Hello,

We sell hand tools to fruit growers, vineyards and keen gardeners, and we want our own one-handed pruning shears. Our customers cut living branches up to 20 mm thick. The stub that stays on the plant must be cut clean, not crushed. They also tie shoots with soft steel wire up to 1.5 mm, and they ruin good edges by cutting it with the blade.

The shears live in a belt holster or a pocket, so they may be at most 240 mm long when shut and weigh at most 300 g. They must lock shut with no bare edge exposed, and the thumb of the hand that holds them must free them. They should then open by themselves. Open, the handles may span no more than 100 mm at the middle finger. Shut, they must leave at least 10 mm between them so that nobody is pinched.

Allow for a hard squeeze of 300 N, which must not bend anything, and a full thumb push of 50 N on the lock. The shears work in rain and sap, get dropped in long grass and must be easy to spot there. Owners sharpen them with a stone. They should also be able to take up wear in the joint with one common spanner, and the setting must then stay put.

We expect to sell 60,000 a year. Our factory is a normal hand-tool works with regular subcontractors: casting, forging, presswork, turning, milling, grinding, welding, heat treatment, plastics, woodwork, plating and painting are all within reach, and springs and fasteners come from the usual suppliers.

Please send us a design we can tool up for.

Kind regards

## Design

**What the hand and the branch ask**

The hard case is the 300 N squeeze. I take it 110 mm from the pivot, toward the little finger, which gives 300 × 0.11 = 33 N·m. The parts must carry this on a branch and also with the handles shut against their stop. An ordinary squeeze of 200 N gives 22 N·m.

A clean stub rules out a blade that closes on a flat anvil, because the anvil side crushes the bark. I choose a convex blade that slices past a concave hook. The hook cradles the branch and keeps it from sliding outward.

**How far to open**

The jaws reach 64 mm from the pivot and the handles 151 mm, so the shears are 215 mm long when shut. The opening is 34°. At 30° the mouth between the edges is barely 20 mm; at 34° it is about 23 mm. At 45° the handles would span 99 mm at the middle finger, right at the limit. At 34° they span about 87 mm.

A geared joint that doubles the force would need 68° at the handles for the same jaw opening. That is about 123 mm at the middle finger, so it loses. Two plain levers on one pivot remain.

**Steel from jaw to handle end**

Cast aluminium handles with screwed-in steel jaws would be lighter but add joints in the most heavily loaded place. The 300 g limit leaves room for steel throughout, so each lever is one C45 forging, with a core running nearly to the end of its plastic grip.

The narrow place is the hook lever's neck, 23 mm from the pivot. There, 300 N × 87 mm over a section modulus of about 125 mm³ gives 210 MPa. Normalised C45 yields at roughly 340 MPa.

At 60,000 a year forging dies are justified. They ask for one flat parting and 7° of draft. Shear faces, stops and holes are machined afterwards. The blade is induction hardened from tip to heel, to about 55 HRC, while its neck and handle stay tough. Both levers are chrome plated.

**Keeping the edges in touch**

Two flat plates would part as soon as wood got between them. The blade's shear face therefore curves 0.2 mm toward the hook by the tip, and the hook is hollowed 0.3 mm behind a narrow land. The edges then rub where they cross, with an estimated 20 to 35 N. The blade's 22° bevel is on its back only, so an owner hones one face.

**A joint that one spanner can set**

A riveted pivot can't be adjusted. A plain bolt needs two tools, and the blade's motion can work its nut loose. I key the bolt instead: two flats, 6.4 mm apart, sit in a broached hole in the hook lever. Bolt, nut and hook move as one, and only the blade turns on the shank. An M6 all-metal lock nut with a 10 mm hexagon sets the side play and holds it.

The shank is 7.96 mm in the blade's 8.00 mm bore and reaches 3 mm into the hook lever, so the thread stays clear of the shear plane. An oil hole beside the nut feeds a small pocket between the faces.

**Stops behind the pivot**

Two flats milled on the blade's heel meet one shoulder on the back of the hook lever, one with the jaws shut and one at 34°. With the shut contact centred about 8 mm out, the hard squeeze puts 33 / 0.008 = 4.1 kN on it. Over roughly 10 × 4 mm that is 100 MPa. The bolt's flatted section, 45 mm², sees about 92 MPa in shear.

**Opening by itself**

The spring has 21 mm between its seats when shut and 37 mm when open. A plain coil spring of 50 mm free length and 10 mm diameter could be made to fit, but its ends tilt 34° against each other, so it tends to bow, and its open turns collect grit. A bought double volute spring guides itself and covers its turns.

At 1.5 N/mm it pushes with 44 N when shut, which is 1.27 N·m about the pivot. The edges rubbing at the tip take about 0.2 × 35 N × 61 mm = 0.43 N·m. Open, the spring is still pressed by 13 mm and stays on its two pegs.

**A lock under the thumb**

A loop at the handle ends would be about 150 mm from the pivot, out of the thumb's reach. A small latch beside the pivot is within it. Its nose drops into a step in the hook's heel, and the step is an arc about the latch's rivet. The spring's push, 80 to 100 N there, runs through the rivet and can't turn the latch open.

Two disc springs under the latch press it against the rivet head with about 155 N. Their friction, 0.15 × 155 N × 6 mm = 140 N·mm, holds it in either position against about 7 N at the tab. A turned-down lug ends its opening swing. A 50 N thumb 20 mm out puts about 210 N on that lug.

The latch is pressed from 1.5 mm DC01, which takes the tight bends, and is then case-hardened. The rivet is headed from soft C10C, because its tail must be formed at assembly.

**Wire kept off the edge**

Behind the throat, a 2 mm notch in the hook's back lines up with one in the blade's spine when the jaws are open. Closing shears the wire. For 1.5 mm wire, 1.77 mm² × 300 MPa = 530 N at about 10 mm from the pivot, or 48 N at the hand.

**Handles**

Loose sleeves can twist and creep off. Orange PVC moulded over the finished levers locks onto the shaped cores and shows up in grass. The grips are 15 mm thick. The upper keeps this thickness up to its mouth, which leaves 2 mm of PVC between its round mark and the hook lever; at 14 mm, with a deeper mark, it would be only 1.3 mm. The upper has a thumb hump; the lower has a front guard and four finger hollows. Each mould steadies the core with a pin, which leaves a small hole in the grip's back.

**Putting it together**

1. Mould each grip over its lever.
2. Put the disc springs and latch on the blade lever, push the rivet through and set its tail.
3. Grease the faces and lay the hook lever on the blade lever.
4. Push the keyed bolt in from the back.
5. Run the nut down until the edges rub and the blade has no shake.
6. Open the jaws, squeeze the volute spring and let it onto its pegs.
7. Oil and make a test cut.

**Check against the brief**

- 20 mm branch: it fits. It sits about 45 mm from the pivot, where the lever ratio is only 110 / 45 = 2.4. A 200 N squeeze gives 490 N there. Cutting effort and the clean stub are to be tested. Until then this need stays open. If 490 N falls short, the jaws must open wider, up to 45°, so that the branch sits nearer the pivot.
- Wire, 1.5 mm: met by the sum above.
- Length: met, 215 mm against 240.
- Mass: met, about 256 g against 300.
- Open span: met, about 87 mm against 100.
- Gap when shut: met, over 13 mm against 10.
- 300 N squeeze: met, about 210 MPa at the hook lever's neck.
- Locked with no bare edge: met. The cutting edge lies about 2 mm or more behind the hook's. The latch's 0.3 mm of play lets the jaws open about 1.1°, or 1.2 mm at the tip, which still leaves the edge about 1 mm behind. The blade ends 3 mm short of the hook, so its rounded tip then stays about 0.6 mm below the hook's. A blade 2 mm longer would stand about 1.6 mm proud there, and its thin tip could nick a hand. Wear on a pocket is to be tested.
- Thumb release: met. With the friction at the nose and the rivet's shoulder it takes (140 + 0.15 × 100 N × 18 mm) / 20 mm = 20.5 N at the tab, against a thumb's 50 N.
- 50 N push: not shown yet. The 210 N acts about 2 mm below the sheet and bends the 3.5 mm wide lug to about 320 MPa. Soft DC01 yields at 280 MPa at most, so case-hardening can't be skipped, and its depth must be worked out for this load.
- Opens by itself: likely, but not proven by the torque sum, which leaves out friction at the pivot. Fully open, the spring gives only 19 N × 25 mm = 0.48 N·m. The pivot's friction must be measured with the nut set; a nut set too tight would spoil it.
- One spanner: met, 10 mm. How long the setting holds is to be tested.
- Sharpening: met, one plain bevel.
- Rain and sap: to be tested. A honed edge loses its plating and needs oil.
- Easy to spot: met by the orange grips.

One more weak spot remains. The broached hole adds 0.08 mm to the blade's 0.04 mm, so the levers can shift 0.12 mm in all. Test cuts must show whether the edges still meet cleanly; if they don't, the hole must be broached closer to the shank.

design.py (build123d, millimetres) builds the pieces and their assembly, and ends with product, the parts list, where each made piece names the folder of its shop programs. Its other words: bodies: what moves as one, the first standing still; joins: how the copies of a body hold; joints: a tree, each at 0 in the pose drawn; after: joints that move first; holds_by: the pair that keeps a setting, or hand, or load; flexible: thin and springy; stops: copies that meet at the end of a range; springs: their two ends; order: each copy with the way it comes from, and how far; show: about six seconds of the product at work; stands: false if it is held, hung or bolted down; set: formed after fitting; yearly: how many are made in a year; spec: the ratings, loads, sizes and flows of such a product.

FILE: design.py
import functools
import math
from itertools import accumulate, pairwise

from build123d import *


# The levers and grips are drawn shut, with the pivot at the origin and the shear plane at z = 0.

# Pivot: the bolt is keyed in the hook lever, and its lock nut is run down until the blade has no side play
THREAD_D, THREAD_PITCH = 6, 1  # M6
BORE_D, BORE_MOUTH_D = 8, 9
PIVOT_PLAY = 0.04  # ground off the bolt's diameter
KEYED_D, PIVOT_FLATS, FLATS_PLAY = BORE_D + PIVOT_PLAY, 6.5, 0.1  # the hook lever's hole is broached before hardening, and has more play
OPENING = 34  # degrees: takes a 20 mm branch, and spreads the grips to 87 at the middle finger
DRAFT = 7  # of the forgings

# Hook lever. Each run of the outline has rows of x, y at the shear plane and x, y at the front face.
HOOK_T = 5
HOOK_RUNS = [
    [(-62.3, 2.6, -62.6, 1.1), (-53.5, -3.5, -53.8, -5), (-46.5, -7.2, -46.7, -8.8), (-40, -9.2, -40, -10.9), (-33, -10.1, -33, -11.9),
     (-26.5, -10, -26.5, -11.9), (-20.3, -8.5, -19.7, -10.3), (-16.3, -5.5, -15.4, -7.1), (-13.6, -1.2, -12.6, -2.6), (-11.4, 3.4, -10.5, 1.8),
     (-9, 9.2, -8.6, 6.7)],  # edge and throat
    [(-9, 9.2, -8.6, 6.7), (1.3, 12.5, 1.3, 10), (13.3, 16.3, 13.3, 13.9), (25.3, 19.2, 25.6, 17), (38, 22.2, 37.5, 20.2)],  # back
    [(38, 22.2, 37.5, 20.2), (44, 8.5, 42.8, 10.6)],  # end, inside the grip
    [(44, 8.5, 42.8, 10.6), (35, 7.7, 35, 10), (28.5, 8.3, 28, 10.8), (23.5, 7.3, 22.3, 9.4), (18.5, 2.8, 16.6, 4), (15.7, -3.2, 13.4, -2.4),
     (12.8, -10.2, 10.6, -9.4)],  # arch
    [(12.8, -10.2, 10.6, -9.4), (8.5, -11.4, 7.8, -10.7), (5.8, -13, 4.6, -11.7), (5.5, -16.3, 4.1, -13.9)],  # heel, before the step is cut
    [(5.5, -16.3, 4.1, -13.9), (-2, -19.3, -2.4, -16.3), (-11, -21.3, -11, -18.4), (-22.5, -21.8, -22.5, -18.9), (-34.5, -19.6, -34.2, -16.9),
     (-46.5, -14.6, -46, -12.2), (-58.5, -6.1, -57.6, -4.6), (-64, -0.8, -63.4, -0.1)],  # belly
    [(-64, -0.8, -63.4, -0.1), (-64.3, 1.6, -63.4, 0.8), (-62.3, 2.6, -62.6, 1.1)],  # tip
]
SAP_ARC, SAP_SLOPE = [(-65, 3.2), (-43.5, -12.2), (-25, -11.4)], 25  # the sap band along the edge
HOLLOW_ARC, HOLLOW_W, HOLLOW_DEPTH = [(-68, 1.4), (-45.5, -12.3), (-22, -14)], 6, 0.3  # the shear face is hollowed behind a land along the edge
SHOULDER_ANGLE, SHOULDER_AT = 45, 9  # the stop on the hook lever's back
STEP, STEP_CORNER = [(2, -11), (17, -8), (7, -20), (2, -20)], 1.6  # the latch step's inside corner is round
OIL_D, OIL_AT = 2.5, (-4.6, -6.4)
OIL_POCKET_D = 4.5  # a countersink in the shear face
KEY_D, KEY_AT = 5, (35.8, 15.2)  # the grip keys through this hole
NOTCH_W, NOTCH_L, NOTCH_ROOT, NOTCH_ANGLE = 2, 8, 8.3, 101  # the wire cutter

# Blade lever. It is drawn unsprung: its set reaches into the hook, which presses it aside where the edges cross.
BLADE_T, BEVEL = 4, 22
BLADE_SET, SET_FROM, SET_TO = 0.2, -15, -64  # the hollow shear face curves toward the hook between these x: the edges rub with 20 to 35 N
SET_R = (SET_FROM - SET_TO) ** 2 / (2 * BLADE_SET)
SPINE_ARC, TIP_R = [(-63, 0.6), (-36, 3.7), (-8, 8.6)], 1.4  # the tip stays below the hook's with the latch's play taken up
EDGE_ARC, ROOT_R = [SPINE_ARC[0], (-34, -13.8), (-10, -10.2)], 8  # it stays behind the hook while the jaws are latched
BEVEL_Z, BEVEL_W = BLADE_SET + 0.1, 12  # the bevel starts above the shear face, so that the edge comes out sharp
BEVEL_END, BEVEL_OUT_R, BEVEL_OUT = 0.883, 6, 100  # at this share of the edge the bevel turns out of the blade and fades
OPEN_FLAT, SHUT_FLAT, HEEL_R, FLAT_END_R = 11, 13.5, 18, 1  # the milled heel: how far the cut runs along each stop flat, and its radii
NECK_CORNER, NECK_R = (18.3, -8.5), 3.5
BLADE_BACK = [(-3.4, 10.5), (4.6, 9.8), (17, -2.6), (19.3, -7.2), (23.4, -7.2), (24.2, -10.6), (26.3, -11.6), (26.8, -13.6),
              (32, -14.2), (39, -18), (33, -29.4)]  # heel and neck, as forged
LAND_ANGLE, LAND_AT, LAND_T, LAND_ROUND, ROUND_FROM = -20, 17.6, BLADE_T, 1.5, -5.5  # the raised land that carries the latch
PANEL_AT, PANEL_L, PANEL_W, PANEL_ANGLE, PANEL_DEPTH = (-29.7, -1.1), 24, 6, 6.5, 0.4

# Grips: rows of x, y on the upper outline, x, y on the lower outline, half the thickness, and how square the section is (0 to 1)
UPPER_ROWS = [
    (26.7, 21.3, 37.2, 6.2, 7.5, 0.9), (29.3, 23.1, 38.9, 5.7, 7.5, 0.9), (33.5, 25.7, 41.5, 5.2, 7.5, 0.9), (38.5, 28.2, 44, 4.8, 7.5, 0.9),
    (42.5, 29.9, 46, 4.6, 7.5, 0.9), (45, 30.4, 47.5, 4.5, 7.5, 0.9), (47.5, 29.3, 49, 4.4, 7.5, 0.8), (50.5, 26.6, 51.5, 4.4, 7.5, 0.7),
    (54.5, 23.4, 55, 4.4, 7.5, 0.6), (59.5, 20.7, 59.5, 4.4, 7.5, 0.4), (66, 19.3, 66, 4.6, 7.5, 0.3), (74, 18.7, 74, 5.1, 7.5, 0.3),
    (83, 18.7, 83, 5.7, 7.5, 0.3), (93, 18.5, 93, 6.3, 7.5, 0.3), (103.5, 17.9, 103, 6.3, 7.5, 0.3), (114, 16.6, 112.5, 5.6, 7.4, 0.3),
    (124, 14.5, 122, 4.2, 7.2, 0.3), (133.5, 11.5, 131, 2.2, 6.8, 0.3), (141, 8.9, 139, 0.3, 6.4, 0.3), (145.5, 7.2, 144, 0, 5.6, 0.2),
]
LOWER_ROWS = [
    (35.9, -13, 25.2, -27.1, 5.8, 0.9), (38.3, -12.3, 28.5, -29.1, 6, 0.9), (41.3, -11, 33, -31.5, 6.2, 0.9), (44, -10.1, 37, -33.5, 6.3, 0.9),
    (46, -9.8, 39.8, -34.3, 6.4, 0.9), (48, -9.7, 42.3, -32.8, 6.5, 0.8), (50.5, -9.6, 45, -29.4, 6.7, 0.7), (53.5, -9.5, 49.5, -26.4, 6.9, 0.6),
    (58, -9.4, 56.5, -24.4, 7.2, 0.4), (63, -9.4, 62.5, -25, 7.4, 0.3), (67.5, -9.6, 67, -25.8, 7.5, 0.3), (72, -9.9, 71, -24.9, 7.5, 0.3),
    (78.5, -10.7, 77, -23.8, 7.5, 0.3), (85.5, -11.8, 83.5, -24.6, 7.5, 0.3), (91, -12.8, 88.5, -26.2, 7.5, 0.3), (95.5, -13.7, 92.5, -27.3, 7.5, 0.3),
    (101, -15, 98, -27.2, 7.5, 0.3), (108.5, -17.3, 105, -28.5, 7.4, 0.3), (115, -19.7, 111, -30.9, 7.3, 0.3), (120.5, -22, 116, -33.4, 7.1, 0.3),
    (125.5, -24.4, 121, -34.1, 7, 0.3), (131.5, -27.8, 126.5, -35.6, 6.7, 0.3), (136.5, -31.5, 131.5, -38.4, 6.3, 0.3), (140.2, -35.4, 135.5, -40.8, 5.6, 0.2),
]
UPPER_NECK, LOWER_NECK = (30.5, 17.5, 37.5, 10.3, 3, 0.6), (35, -18, 30, -25.5, 3, 0.6)  # where the cores begin
GRIP_DOME, GRIP_RIM, GRIP_DRAFT, SECTIONS = 5.8, 1, 1.5, 60
GRIP_WALL, CORE_T = 2.5, 7
PIN_D, PIN_SEAT, UPPER_PIN, LOWER_PIN = 2.5, 1.2, (123, 9.4), (118, -27.6)  # a mould pin steadies each core by a dimple in its back
MARK_D, MARK_AT, MARK_Z = 10.5, (39.5, 17.9), HOOK_T + 2  # leaves a wall of 2 over the hook lever

# Spring, from its seat on the blade lever to its seat on the hook lever
SPRING_FROM, SPRING_TO = (30.2, -12.8), (28.6, 8)
SPRING_L = math.dist(SPRING_FROM, SPRING_TO)
SPRING_ANGLE = math.degrees(math.atan2(SPRING_TO[1] - SPRING_FROM[1], SPRING_TO[0] - SPRING_FROM[0]))
SPRING_D = 11.2
SPRING_STRIP, SPRING_RISE, SPRING_FREE = 0.35, 0.55, 50  # still pressed by 13 with the jaws open
SPRING_RIMS, SPRING_BAND = [6.3, 2.7, 2.6, 2.4, 0], 7.5  # where each turn begins, from the outer one in, and the strip's width
PEG = [(-3, 0), (-3, 3.3), (-0.25, 3.3), (0.05, 2.2), (4.5, 1.5), (5, 0)]  # length and radius of a drafted seat and its peg

# Latch, drawn about its rivet with its underside at z = 0
RIVET_AT = (18.6, -15.8)
LATCH_T, HUB_R = 1.5, 5.3
LATCH_HOME, LATCH_SWING, LATCH_HOLE_D = -5.5, 50, 5.2  # the nose meets the corner of the hook's step, and the lug the front of the land
NOSE_R, NOSE_W, NOSE_ANGLE, NOSE_BEND, NOSE_DROP = 15.2, 5.2, 177, 2.5, 4
NOSE_PLAY = 0.3  # to the hook's step with the jaws squeezed shut
LUG_OUT, LUG_FROM, LUG_W, LUG_ANGLE, LUG_BEND, LUG_DROP = 5.7, 5.7, 3.5, 98, 0.8, 3  # turned down from the arm's inner edge
HUB_FROM, HUB_TO, TAB_ANGLE = 260, 320, 42
# Thumb tab: distance from the rivet, half width, rise of the rim, degrees of crown
TAB_ROWS = [(4, 4.2, 0, 0), (6, 4.3, 0, 12), (8.5, 4.1, 0.3, 40), (11.5, 3.8, 1, 65), (15.5, 3.6, 2.1, 75), (19.4, 3.4, 3.2, 75)]

# Rivet and bolt. The rivet is set on an orbital riveter, which leaves its shoulder at length.
RIVET_HEAD_D, RIVET_HEAD_H, RIVET_RIM, RIVET_FLAT_D, RIVET_CROWN_R = 8.4, 2.2, 0.6, 2, 6
RIVET_SHOULDER_D, RIVET_D, RIVET_HOLE_D, RIVET_TAIL_D, RIVET_TAIL_H = 5, 3, 3.1, 4.8, 1.4
BOLT_L, BOLT_POINT = 17.5, 0.6
BOLT_HEAD_D, BOLT_HEAD_H, BOLT_HEAD_ROUND, BOLT_FILLET = 14, 3, 1.2, 0.4
SHANK_D, SHANK_L, FLATS_FROM = BORE_D - PIVOT_PLAY, BLADE_T + 3, BLADE_T - 0.6
BOLT_NECK_D, BOLT_THREAD_END = THREAD_D - 0.65 * THREAD_PITCH, SHANK_L + 1.5 * THREAD_PITCH  # the rolled thread's run-out

# Bought: DIN 6927 M6 all-metal lock nut with flange, and two DIN 2093 B 10 disc springs in series under the latch
NUT_AF, NUT_H, NUT_FLANGE_D, NUT_RIM, NUT_CROWN_D, NUT_CROWN_H = 10, 7.3, 14.2, 1.1, 8.4, 1.6
NUT_MOUTH_D = 6.75  # its countersink
DISC_OD, DISC_ID, DISC_T, DISC_FREE = 10, 5.2, 0.4, 0.7
DISC_H = (DISC_FREE + DISC_T) / 2  # pressed half flat: 155 N, whose friction holds the latch against about 7 N at the tab

STACK_H = 2 * DISC_H
LATCH_Z = LAND_T + STACK_H
LIFT = max(row[4] for row in UPPER_ROWS)  # the shear plane above the floor
UP = (Align.CENTER, Align.CENTER, Align.MIN)


def polar(r, angle, centre=(0, 0)):
    return centre[0] + r * math.cos(math.radians(angle)), centre[1] + r * math.sin(math.radians(angle))


def handle_section(row, draft):
    """A rounded section between two points of the outline, widest at the parting."""
    x0, y0, x1, y1, half, square = row
    a, b = Vector(x0, y0), Vector(x1, y1)
    flank, crown = (0.65 + 0.85 * square) * half, (1.275 - 0.425 * square) * half
    lean = (b - a).normalized() * flank * math.tan(math.radians(draft))
    inward = lean + (b - a) * (1 - square) / 4
    return Wire([Edge.make_bezier(a, a + lean + up * flank, a + inward + up * crown, b - inward + up * crown, b - lean + up * flank, b)
                 for up in (Vector(0, 0, 1), Vector(0, 0, -1))])


def handle(rows, draft, dome):
    """A smooth body along two rails through the rows, closed by a dome after the last one."""
    before, last = [Vector(r[0] + r[2], r[1] + r[3]) / 2 for r in rows[-2:]]
    ahead, side, end = (last - before).normalized() * dome, Vector(*rows[-1][:2]) - last, []
    for along, size in (polar(1, angle) for angle in (62, 42, 24, 8)):
        a, b = last + ahead * along + side * size, last + ahead * along - side * size
        end.append((a.X, a.Y, b.X, b.Y, rows[-1][4] * size, rows[-1][5]))
    upper, lower = [Vector(r[0], r[1], r[4]) for r in rows + end], [Vector(r[2], r[3], r[5]) for r in rows + end]
    run = [0, *accumulate(((b - a).length + (d - c).length) / 2 for (a, b), (c, d) in zip(pairwise(upper), pairwise(lower)))]
    rails = [Edge.make_spline(points, parameters=run).geom_adaptor() for points in (upper, lower)]
    steps = [[rail.Value(run[-1] * k / SECTIONS).Coord() for rail in rails] for k in range(SECTIONS + 1)]
    return Solid.make_loft([handle_section((*a[:2], *b[:2], a[2], b[2]), draft) for a, b in steps])


def mould_pin(at):
    """The pin that stands in a grip's mould and seats in the back of its core."""
    return Solid.make_cone(PIN_D / 2, PIN_D / 2 + CORE_T * math.tan(math.radians(DRAFT)), CORE_T, Plane((*at, PIN_SEAT - CORE_T / 2), z_dir=(0, 0, -1)))


def core(neck, rows, pin):
    """The steel inside a grip: it grows out of the lever's neck and follows the grip at one wall's depth, square to its outline."""
    inner = []
    for before, row, after in zip(rows[:1] + rows, rows, rows[1:] + rows[-1:]):
        x0, y0, x1, y1, half, square = row
        across = Vector(x1 - x0, y1 - y0).normalized()
        a, b = (across * GRIP_WALL / across.cross((Vector(after[k:k + 2]) - Vector(before[k:k + 2])).normalized()).length for k in (0, 2))
        inner.append((x0 + a.X, y0 + a.Y, x1 - b.X, y1 - b.Y, min(half - GRIP_WALL, CORE_T / 2), square))
    return handle([neck, *inner], DRAFT, GRIP_DOME - GRIP_WALL) - mould_pin(pin)


def peg(seat, angle):
    """A spring seat with its peg, lying in the parting."""
    with BuildPart() as stud:
        with BuildSketch():
            Polygon(*PEG, align=None)
        revolve(axis=Axis.X)
    return Pos(*seat) * Rot(0, 0, angle) * Rot(90, 0, 0) * stud.part


def slope_cut(path, z, slope, left, right, side):
    """What lies above (side 1) or below (-1) a slope that follows a path at height z and falls from its right to its left."""
    fall = math.tan(math.radians(slope))
    high, low = (right, z + right * fall), (-left, z - left * fall)
    with BuildPart() as cut:
        with BuildSketch(Plane(path @ 0, x_dir=(path % 0).cross(Vector(0, 0, 1)), z_dir=-(path % 0))):
            Polygon(high, low, (low[0], high[1]) if side > 0 else (high[0], low[1]), align=None)
        sweep(path=path)
    return cut.part


def hook_outline(z):
    """The hook lever's flanks slope in from the shear plane both ways."""
    f = z / HOOK_T if z >= 0 else -0.5 * z / HOOK_T
    runs = [[(x + f * (u - x), y + f * (v - y), z) for x, y, u, v in run] for run in HOOK_RUNS]
    return Wire([Edge.make_spline([Vector(p) for p in run], parameters=list(range(len(run)))) for run in runs])


def lap(angle, at, z, side, draft=0):
    """The room for the other lever: all that lies above (side 1) or below (-1) z, up to a straight shoulder square to a ray from the pivot."""
    with BuildPart() as room:
        with BuildSketch(Plane.XZ):
            Polygon((at, z), (at + 10 * math.tan(math.radians(draft)), z + 10 * side), (-100, z + 10 * side), (-100, z), align=None)
        extrude(amount=60, both=True)
    return Rot(0, 0, angle) * room.part


def wire_notch(angle):
    with BuildSketch() as notch:
        with Locations(polar(NOTCH_ROOT + NOTCH_L / 2, angle)):
            SlotOverall(NOTCH_L, NOTCH_W, rotation=angle)
    return notch.sketch


def latch_step():
    """The step in the hook's heel; its end is an arc about the latch rivet."""
    with BuildSketch() as step:
        with Locations(RIVET_AT):
            Circle(NOSE_R + NOSE_PLAY)
        Polygon(*STEP[::-1], align=None, mode=Mode.INTERSECT)
        fillet(step.vertices().sort_by_distance(STEP[0])[0], STEP_CORNER)
    return step.sketch


def keyed_hole():
    """The pivot hole of the hook lever: its round sides take the cutting load, and its flats keep the bolt from turning."""
    with BuildSketch() as hole:
        Circle(KEYED_D / 2)
        Rectangle(PIVOT_FLATS, 2 * KEYED_D, mode=Mode.INTERSECT)
    return hole.sketch


def hook_body(face):
    """The hook lever before the lap and the holes are cut, with its front face at that height."""
    with BuildPart() as body:
        add(Solid.make_loft([hook_outline(z) for z in (-BLADE_T, 0, face)], ruled=True))
        add(slope_cut(Edge.make_three_point_arc(*SAP_ARC), HOOK_T, SAP_SLOPE, 5, 3, 1), mode=Mode.SUBTRACT)
        add(core(UPPER_NECK, UPPER_ROWS[2:], UPPER_PIN))
        add(peg(SPRING_TO, SPRING_ANGLE + 180))
    return body.part


@functools.cache
def make_hook_lever():
    with BuildPart() as lever:
        add(hook_body(HOOK_T))
        add(lap(SHOULDER_ANGLE, SHOULDER_AT, 0, -1), mode=Mode.SUBTRACT)
        with BuildSketch():
            SlotArc(Edge.make_three_point_arc(*HOLLOW_ARC), HOLLOW_W)
        extrude(amount=HOLLOW_DEPTH, both=True, mode=Mode.SUBTRACT)
        with BuildSketch():
            add([latch_step(), wire_notch(NOTCH_ANGLE), keyed_hole()])
            with Locations(OIL_AT):
                Circle(OIL_D / 2)
            with Locations(KEY_AT):
                Circle(KEY_D / 2)
        extrude(amount=HOOK_T, both=True, mode=Mode.SUBTRACT)
        with Locations(OIL_AT):
            Cone(OIL_POCKET_D / 2, 0, OIL_POCKET_D / 2, align=UP, mode=Mode.SUBTRACT)
    return lever.part


def blade_heel():
    """The milled heel: two flats that meet the hook lever's shoulder, one with the jaws open and one with them shut."""
    shut, opened = SHOULDER_ANGLE, SHOULDER_ANGLE + OPENING
    corners = [polar(OPEN_FLAT, opened + 90, polar(SHOULDER_AT, opened)),
               polar(SHOULDER_AT / math.cos(math.radians(OPENING / 2)), (shut + opened) / 2),
               polar(SHUT_FLAT, shut - 90, polar(SHOULDER_AT, shut)), NECK_CORNER, (BLADE_BACK[4][0] + 1, NECK_CORNER[1])]
    with BuildLine() as heel:
        FilletPolyline(*corners, radius=[HEEL_R, FLAT_END_R, NECK_R])
    return heel.wire()


def blade_outline():
    with BuildSketch() as outline:
        with BuildLine():
            ThreePointArc(*EDGE_ARC)
            ThreePointArc(*SPINE_ARC)
            Polyline(SPINE_ARC[-1], *BLADE_BACK, EDGE_ARC[-1])
        make_face()
        fillet(outline.vertices().sort_by(Axis.X)[0], TIP_R)
        fillet(outline.vertices().sort_by_distance(EDGE_ARC[-1])[0], ROOT_R)
    return outline.sketch


def bevel_path():
    """The edge from the tip, and the turn in which its bevel runs out."""
    edge = Edge.make_three_point_arc(*EDGE_ARC).trim(0, BEVEL_END)
    with BuildLine() as path:
        add(edge)
        JernArc(edge @ 1, edge % 1, BEVEL_OUT_R, -BEVEL_OUT)
    return path.wire()


def bevel(z):
    return slope_cut(bevel_path(), z, BEVEL, BEVEL_W, 1, -1)


def set_rise(x):
    return (x - SET_FROM) ** 2 / (2 * SET_R)


def blade_set():
    """The curved wedge by which the blade's shear face stands toward the hook."""
    past = SET_TO - 5
    with BuildPart() as wedge:
        with BuildSketch(Plane.XZ):
            with BuildLine():
                TangentArc((SET_FROM, 0), (past, set_rise(past)), tangent=(-1, 0))
                Polyline((past, set_rise(past)), (past, -1), (SET_FROM, -1), (SET_FROM, 0))
            make_face()
        extrude(amount=30, both=True)
    return wedge.part


def panel():
    """The sunken panel in the blade."""
    with BuildPart() as recess:
        with BuildSketch(Plane.XY.offset(-PANEL_DEPTH)):
            with Locations(PANEL_AT):
                SlotOverall(PANEL_L, PANEL_W, rotation=PANEL_ANGLE)
        extrude(amount=2 * LAND_T, taper=-DRAFT)
    return recess.part


def blade_body():
    """The blade lever before the lap, the heel, the bevel and the holes are cut."""
    plate = extrude(blade_outline(), amount=BLADE_T, dir=(0, 0, -1), taper=DRAFT)
    neck, jaw = plate.solid().split(Plane.YZ.offset(ROUND_FROM), Keep.BOTH)
    with BuildPart() as body:
        add(neck)
        fillet([e for e in body.edges().group_by(Axis.Z)[0] if e.center().X > 0 and e.center().Y < RIVET_AT[1]], LAND_ROUND)
        add(jaw)
        mirror(about=Plane.XY)
        add(core(LOWER_NECK, LOWER_ROWS[2:], LOWER_PIN))
        add(peg(SPRING_FROM, SPRING_ANGLE))
    return body.part


@functools.cache
def make_blade_lever():
    heel = blade_heel()
    with BuildPart() as lever:
        add(blade_body())
        add([lap(LAND_ANGLE, LAND_AT, 0, 1) - blade_set(), bevel(BEVEL_Z), panel()], mode=Mode.SUBTRACT)
        with BuildSketch():
            with BuildLine():
                add(heel)
                Polyline(heel @ 0, ((heel @ 1).X, (heel @ 0).Y + 5), heel @ 1)
            make_face()
            add(wire_notch(NOTCH_ANGLE + OPENING))
            Circle(BORE_D / 2)
            with Locations(RIVET_AT):
                Circle(RIVET_HOLE_D / 2)
        extrude(amount=2 * BLADE_T, both=True, mode=Mode.SUBTRACT)
        with Locations((0, 0, -BLADE_T)):
            Cone(BORE_MOUTH_D / 2, 0, BORE_MOUTH_D / 2, align=UP, mode=Mode.SUBTRACT)
    return lever.part

def grip_body(rows, pin):
    """A grip before its core is taken out: the handle, with a rounded rim at its mouth."""
    x0, y0, x1, y1, half, square = rows[0]
    across, rim = Vector(x1 - x0, y1 - y0).normalized(), []
    for cos, sin in (polar(1, angle) for angle in (0, 25, 50, 75)):
        ahead, inset = Vector(across.Y, -across.X) * GRIP_RIM * sin, GRIP_RIM * (1 - cos)
        a, b = Vector(x0, y0) + ahead + across * inset, Vector(x1, y1) + ahead - across * inset
        rim.append(handle_section((a.X, a.Y, b.X, b.Y, half - inset, square), GRIP_DRAFT))
    with BuildPart() as body:
        add([handle(rows, GRIP_DRAFT, GRIP_DOME), Solid.make_loft(rim)])
        add(mould_pin(pin), mode=Mode.SUBTRACT)
    return body.part


@functools.cache
def upper_grip_body():
    with BuildPart() as body:
        add(grip_body(UPPER_ROWS, UPPER_PIN))
        with Locations((*MARK_AT, MARK_Z)):
            Cone(MARK_D / 2, MARK_D / 2 + 0.5, 2, align=UP, mode=Mode.SUBTRACT)
    return body.part


@functools.cache
def lower_grip_body():
    return grip_body(LOWER_ROWS, LOWER_PIN)


def make_upper_grip():
    with BuildPart() as grip:
        add(upper_grip_body())
        add(make_hook_lever(), mode=Mode.SUBTRACT)
    return grip.part


def make_lower_grip():
    with BuildPart() as grip:
        add(lower_grip_body())
        add(make_blade_lever(), mode=Mode.SUBTRACT)
    return grip.part


def latch_lip(reach, bend, drop):
    """A section of the latch's sheet whose rim is turned down."""
    with BuildSketch(Plane.XZ) as wall:
        Polygon((0, 0), (reach - LATCH_T, 0), (reach - LATCH_T, -drop), (reach, -drop), (reach, LATCH_T), (0, LATCH_T), align=None)
        fillet(wall.vertices().sort_by_distance((reach, LATCH_T))[0], bend + LATCH_T)
        fillet(wall.vertices().sort_by_distance((reach - LATCH_T, 0))[0], bend)
    return wall.sketch


def tab_arc(row, skin):
    """An arc across the thumb tab, skin above the sheet's underside."""
    along, half, rise, crown = row
    c, s = polar(1, crown)
    w, z = half - (LATCH_T - skin) * s, rise + skin * c
    reach = 4 / 3 * w / (1 + c)
    return Edge.make_bezier((along, -w, z), (along, reach * c - w, z + reach * s), (along, w - reach * c, z + reach * s), (along, w, z))


def thumb_tab(sections):
    """A body through a section at each row of the tab, with a round end."""
    with BuildPart() as tab:
        add(Solid.make_loft(sections))
        revolve(Face(sections[-1]).split(Plane.XZ), axis=Axis((TAB_ROWS[-1][0], 0, 0), (0, 0, 1)), revolution_arc=180)
    return Rot(0, 0, TAB_ANGLE) * tab.part


def lug_strip():
    """The strip of the latch's arm that is lanced and turned down as the lug."""
    return Rot(0, 0, LUG_ANGLE) * Solid.make_box(NOSE_R, LUG_W, 30, Plane((LUG_OUT - LATCH_T - LUG_BEND, LUG_FROM, -15)))


def lug(section):
    return Rot(0, 0, LUG_ANGLE) * Solid.extrude(section.face(), (0, NOSE_R, 0)) & lug_strip()


def arm_outline():
    along, half = TAB_ROWS[0][:2]
    root = [polar(v, TAB_ANGLE + 90, polar(along, TAB_ANGLE)) for v in (-half, half)]
    nose = [polar(v, NOSE_ANGLE + 90, polar(NOSE_R + 1, NOSE_ANGLE)) for v in (-NOSE_W / 2, NOSE_W / 2)]
    with BuildSketch() as outline:
        with BuildLine():
            Polyline(*root, *nose, polar(HUB_R, HUB_FROM))
            RadiusArc(polar(HUB_R, HUB_FROM), polar(HUB_R, HUB_TO), -HUB_R)
            Line(polar(HUB_R, HUB_TO), root[0])
        make_face()
    return outline.sketch


def make_latch():
    skins = [(tab_arc(row, LATCH_T), tab_arc(row, 0)) for row in TAB_ROWS]
    with BuildPart() as latch:
        revolve(latch_lip(NOSE_R, NOSE_BEND, NOSE_DROP), axis=Axis.Z)
        extrude(arm_outline(), amount=2 * NOSE_DROP, both=True, mode=Mode.INTERSECT)
        add(lug_strip(), mode=Mode.SUBTRACT)
        add(lug(latch_lip(LUG_OUT, LUG_BEND, LUG_DROP)))
        add(thumb_tab([Wire([a, Edge.make_line(a @ 1, b @ 1), b, Edge.make_line(b @ 0, a @ 0)]) for a, b in skins]))
        Cylinder(LATCH_HOLE_D / 2, 4 * LATCH_T, mode=Mode.SUBTRACT)
    return latch.part


def rivet_shank(tail):
    """The rivet from the land (z = 0), with a plain tail of that length past the lever's back."""
    under = STACK_H + LATCH_T
    with BuildPart() as rivet:
        with BuildSketch(Plane.XZ):
            with BuildLine():
                end = -LAND_T - BLADE_T - tail
                Polyline((RIVET_FLAT_D / 2, under + RIVET_HEAD_H), (0, under + RIVET_HEAD_H), (0, end), (RIVET_D / 2, end), (RIVET_D / 2, 0),
                         (RIVET_SHOULDER_D / 2, 0), (RIVET_SHOULDER_D / 2, under), (RIVET_HEAD_D / 2, under), (RIVET_HEAD_D / 2, under + RIVET_RIM))
                RadiusArc((RIVET_HEAD_D / 2, under + RIVET_RIM), (RIVET_FLAT_D / 2, under + RIVET_HEAD_H), -RIVET_CROWN_R)
            make_face()
        revolve(axis=Axis.Z)
    return rivet.part


def make_latch_rivet():
    with BuildPart() as rivet:
        add(rivet_shank(0))
        with Locations((0, 0, -LAND_T - BLADE_T - RIVET_TAIL_H)):
            Cylinder(RIVET_TAIL_D / 2, RIVET_TAIL_H, align=UP)
        fillet(rivet.edges().group_by(Axis.Z)[0], 0.6 * RIVET_TAIL_H)
    return rivet.part


def make_pivot_bolt():
    """The head bears at z = 0 and the shank points up."""
    head, shank, neck, thread = BOLT_HEAD_D / 2, SHANK_D / 2, BOLT_NECK_D / 2, THREAD_D / 2
    with BuildPart() as bolt:
        with BuildSketch(Plane.XZ) as profile:
            Polygon((0, -BOLT_HEAD_H), (head, -BOLT_HEAD_H), (head, 0), (shank, 0), (shank, SHANK_L), (neck, SHANK_L), (neck, BOLT_THREAD_END),
                    (thread, BOLT_THREAD_END), (thread, BOLT_L - BOLT_POINT), (thread - BOLT_POINT, BOLT_L), (0, BOLT_L), align=None)
            for corner, radius in (((head, -BOLT_HEAD_H), BOLT_HEAD_ROUND), ((shank, 0), BOLT_FILLET), ((neck, SHANK_L), BOLT_FILLET)):
                fillet(profile.vertices().sort_by_distance(corner)[0], radius)
        revolve(axis=Axis.Z)
        with BuildSketch(Plane.XY.offset(FLATS_FROM)):
            Circle(head)
            Rectangle(PIVOT_FLATS - FLATS_PLAY, BORE_D + 1, mode=Mode.SUBTRACT)
        extrude(amount=BOLT_L, mode=Mode.SUBTRACT)
    return bolt.part


def make_flange_nut():
    """Its crown is squeezed, and grips the thread."""
    shoulder = NUT_H - NUT_CROWN_H
    with BuildPart() as nut:
        with BuildSketch():
            RegularPolygon(NUT_AF / 2, 6, major_radius=False)
        extrude(amount=shoulder)
        Cone(0.475 * NUT_AF + 1.732 * shoulder, 0.475 * NUT_AF, shoulder, align=UP, mode=Mode.INTERSECT)
        Cylinder(NUT_FLANGE_D / 2, NUT_RIM, align=UP)
        with Locations((0, 0, NUT_RIM)):
            Cone(NUT_FLANGE_D / 2, NUT_AF / 2, 0.22 * (NUT_FLANGE_D - NUT_AF), align=UP)
        with Locations((0, 0, shoulder)):
            Cone(0.475 * NUT_AF, NUT_CROWN_D / 2, NUT_CROWN_H, align=UP)
        Cylinder(THREAD_D / 2, NUT_H, align=UP, mode=Mode.SUBTRACT)
        Cone(NUT_MOUTH_D / 2, 0, NUT_MOUTH_D / 2, align=UP, mode=Mode.SUBTRACT)
    return nut.part


def make_disc_spring():
    """At its fitted height, standing on its outer edge."""
    with BuildPart() as disc:
        with BuildSketch(Plane.XZ):
            Polygon((DISC_OD / 2, 0), (DISC_OD / 2, DISC_T), (DISC_ID / 2, DISC_H), (DISC_ID / 2, DISC_H - DISC_T), align=None)
        revolve(axis=Axis.Z)
    return disc.part


def make_volute_spring():
    """A strip wound about z, at its fitted length: the inner turns stand out at both ends."""
    # The strip's rims climb unevenly and are drawn in steps
    def turn(r):
        cuts = (r, SPRING_RISE / 2 - r, r - SPRING_RISE)
        return [Edge.make_three_point_arc((a, 0), ((a + b) / 2, (a - b) / 2), (b, 0)) for a, b in pairwise(cuts)]

    with BuildPart() as spring:
        for k, rim in enumerate(SPRING_RIMS):
            outer, inner = (turn(SPRING_D / 2 - k * SPRING_RISE - depth) for depth in (0, SPRING_STRIP))
            band = Face(Wire([*outer, *inner, Edge.make_line(outer[0] @ 0, inner[0] @ 0), Edge.make_line(outer[1] @ 1, inner[1] @ 1)]))
            for z in (rim, SPRING_L - rim - SPRING_BAND):
                extrude(Pos(0, 0, z) * band, amount=SPRING_BAND, dir=(0, 0, 1))
    return spring.part


if __name__ == "__main__":
    plane = Pos(0, 0, LIFT)
    assembly = Compound(children=[
        plane * make_blade_lever(),  # Blade lever-1
        plane * make_lower_grip(),  # Lower grip-1
        plane * make_hook_lever(),  # Hook lever-1
        plane * make_upper_grip(),  # Upper grip-1
        plane * Pos(0, 0, -BLADE_T) * make_pivot_bolt(),  # Pivot bolt-1
        plane * Pos(0, 0, HOOK_T) * make_flange_nut(),  # Flange nut-1
        plane * Pos(*RIVET_AT, LAND_T) * make_disc_spring(),  # Disc spring-1
        plane * Pos(*RIVET_AT, LATCH_Z) * Rot(180, 0, 0) * make_disc_spring(),  # Disc spring-2
        plane * Pos(*RIVET_AT, LATCH_Z) * make_latch(),  # Latch-1
        plane * Pos(*RIVET_AT, LAND_T) * make_latch_rivet(),  # Latch rivet-1
        plane * Pos(*SPRING_FROM) * Rot(0, 0, SPRING_ANGLE) * Rot(0, 90, 0) * make_volute_spring(),  # Volute spring-1
    ])

PIVOT, RIVET = [0, 0, LIFT], [*RIVET_AT, LIFT + LATCH_Z]
product = {
    "name": "Bypass pruning shears",
    "yearly": 60000,
    "pieces": {
        "Blade lever": {"folder": "blade_lever", "material": "steel C45", "finish": "satin chrome"},
        "Hook lever": {"folder": "hook_lever", "material": "steel C45", "finish": "satin chrome"},
        "Upper grip": {"folder": "upper_grip", "material": "PVC", "finish": "#dc5404 plastic"},
        "Lower grip": {"folder": "lower_grip", "material": "PVC", "finish": "#dc5404 plastic"},
        "Pivot bolt": {"folder": "pivot_bolt", "material": "bolt steel 23MnB4", "finish": "zinc steel",
                       "threads": [{"male": True, "d": THREAD_D, "pitch": THREAD_PITCH, "from": [0, 0, BOLT_L], "to": [0, 0, BOLT_THREAD_END]}]},
        "Latch": {"folder": "latch", "material": "steel DC01", "finish": "nickel"},
        "Latch rivet": {"folder": "latch_rivet", "material": "cold-heading steel C10C", "finish": "nickel", "set": True},
        "Flange nut": {"bought": "all-metal self-locking flange nut M6, class 8, zinc plated, DIN 6927", "material": "steel, class 8", "finish": "zinc steel", "grams": 4,
                       "threads": [{"male": False, "d": THREAD_D, "pitch": THREAD_PITCH, "from": [0, 0, 0], "to": [0, 0, NUT_H]}]},
        "Disc spring": {"bought": "disc spring DIN 2093 B, 10 x 5.2 x 0.4, 209 N", "material": "stainless spring steel 301", "finish": "bright steel",
                        "grams": 0.2, "flexible": True},
        "Volute spring": {"bought": f"double volute spring for secateurs, {SPRING_D:.0f} mm across, free length {SPRING_FREE} mm, 1.5 N/mm",
                          "material": "spring steel", "finish": "nickel", "grams": 4},  # sold as a spare
    },
    "bodies": {"blade": ["Blade lever-1", "Lower grip-1", "Latch rivet-1", "Disc spring-1", "Disc spring-2"],
               "hook": ["Hook lever-1", "Upper grip-1", "Pivot bolt-1", "Flange nut-1"],
               "latch": ["Latch-1"]},
    "joins": [["Lower grip-1", "Blade lever-1", "overmould"], ["Upper grip-1", "Hook lever-1", "overmould"], ["Latch rivet-1", "Blade lever-1", "stake"]],
    "joints": [
        {"name": "latch", "type": "hinge", "on": "blade", "moves": "latch", "at": RIVET, "axis": [0, 0, 1], "range": [LATCH_HOME, LATCH_SWING],
         "holds_by": ["Disc spring-2", "Latch-1"]},
        {"name": "jaws", "type": "hinge", "on": "blade", "moves": "hook", "at": PIVOT, "axis": [0, 0, 1], "range": [0, OPENING],
         "after": {"latch": LATCH_SWING}, "holds_by": ["Latch-1", "Hook lever-1"]},
    ],
    "stops": [{"joint": "jaws", "at": at, "between": ["Hook lever-1", "Blade lever-1"]} for at in (0, OPENING)]
    + [{"joint": "latch", "at": at, "between": ["Latch-1", lever]} for at, lever in ((LATCH_HOME, "Hook lever-1"), (LATCH_SWING, "Blade lever-1"))],
    "springs": [{"copy": "Volute spring-1", "from": ["blade", [*SPRING_FROM, LIFT]], "to": ["hook", [*SPRING_TO, LIFT]]}],
    "order": [
        {"put": ["Blade lever-1"]},
        {"put": ["Lower grip-1"], "from": [1, 0, 0], "travel": 130},  # both grips are moulded in place and don't slide on
        {"put": ["Disc spring-1"], "from": [0, 0, 1], "travel": 20},
        {"put": ["Disc spring-2"], "from": [0, 0, 1], "travel": 20},
        {"put": ["Latch-1"], "from": [0, 0, 1], "travel": 20},
        {"put": ["Latch rivet-1"], "from": [0, 0, 1], "travel": 25},
        {"group": "hook", "steps": [{"put": ["Hook lever-1"]}, {"put": ["Upper grip-1"], "from": [1, 0, 0], "travel": 130}]},
        {"put": ["@hook"], "from": [0, 0, 1], "travel": 25},
        {"put": ["Pivot bolt-1"], "from": [0, 0, -1], "travel": 25},
        {"put": ["Flange nut-1"], "from": [0, 0, 1], "travel": 15},  # run down until the edges rub and the spring still opens the jaws
        {"put": ["Volute spring-1"], "from": [0, 0, -1], "travel": 20},  # squeezed and let onto its pegs with the jaws open
    ],
    "show": [{"move": {"latch": LATCH_SWING}, "seconds": 0.8}, {"move": {"jaws": OPENING}, "seconds": 1}, {"move": {"jaws": 0}, "seconds": 1.2},
             {"move": {"jaws": OPENING}, "seconds": 1}, {"move": {"jaws": 0}, "seconds": 1.2}, {"move": {"latch": 0}, "seconds": 0.8}],
    "stands": False,
    "spec": {"size": [215, 73, None], "grams": 256,
             "loads": [{"on": "Upper grip-1", "newtons": 300, "way": [0, -1, 0], "at": [110, 17, LIFT]},  # the hardest squeeze
                       {"joint": "latch", "newtons": 50}]},  # a thumb's full force
}
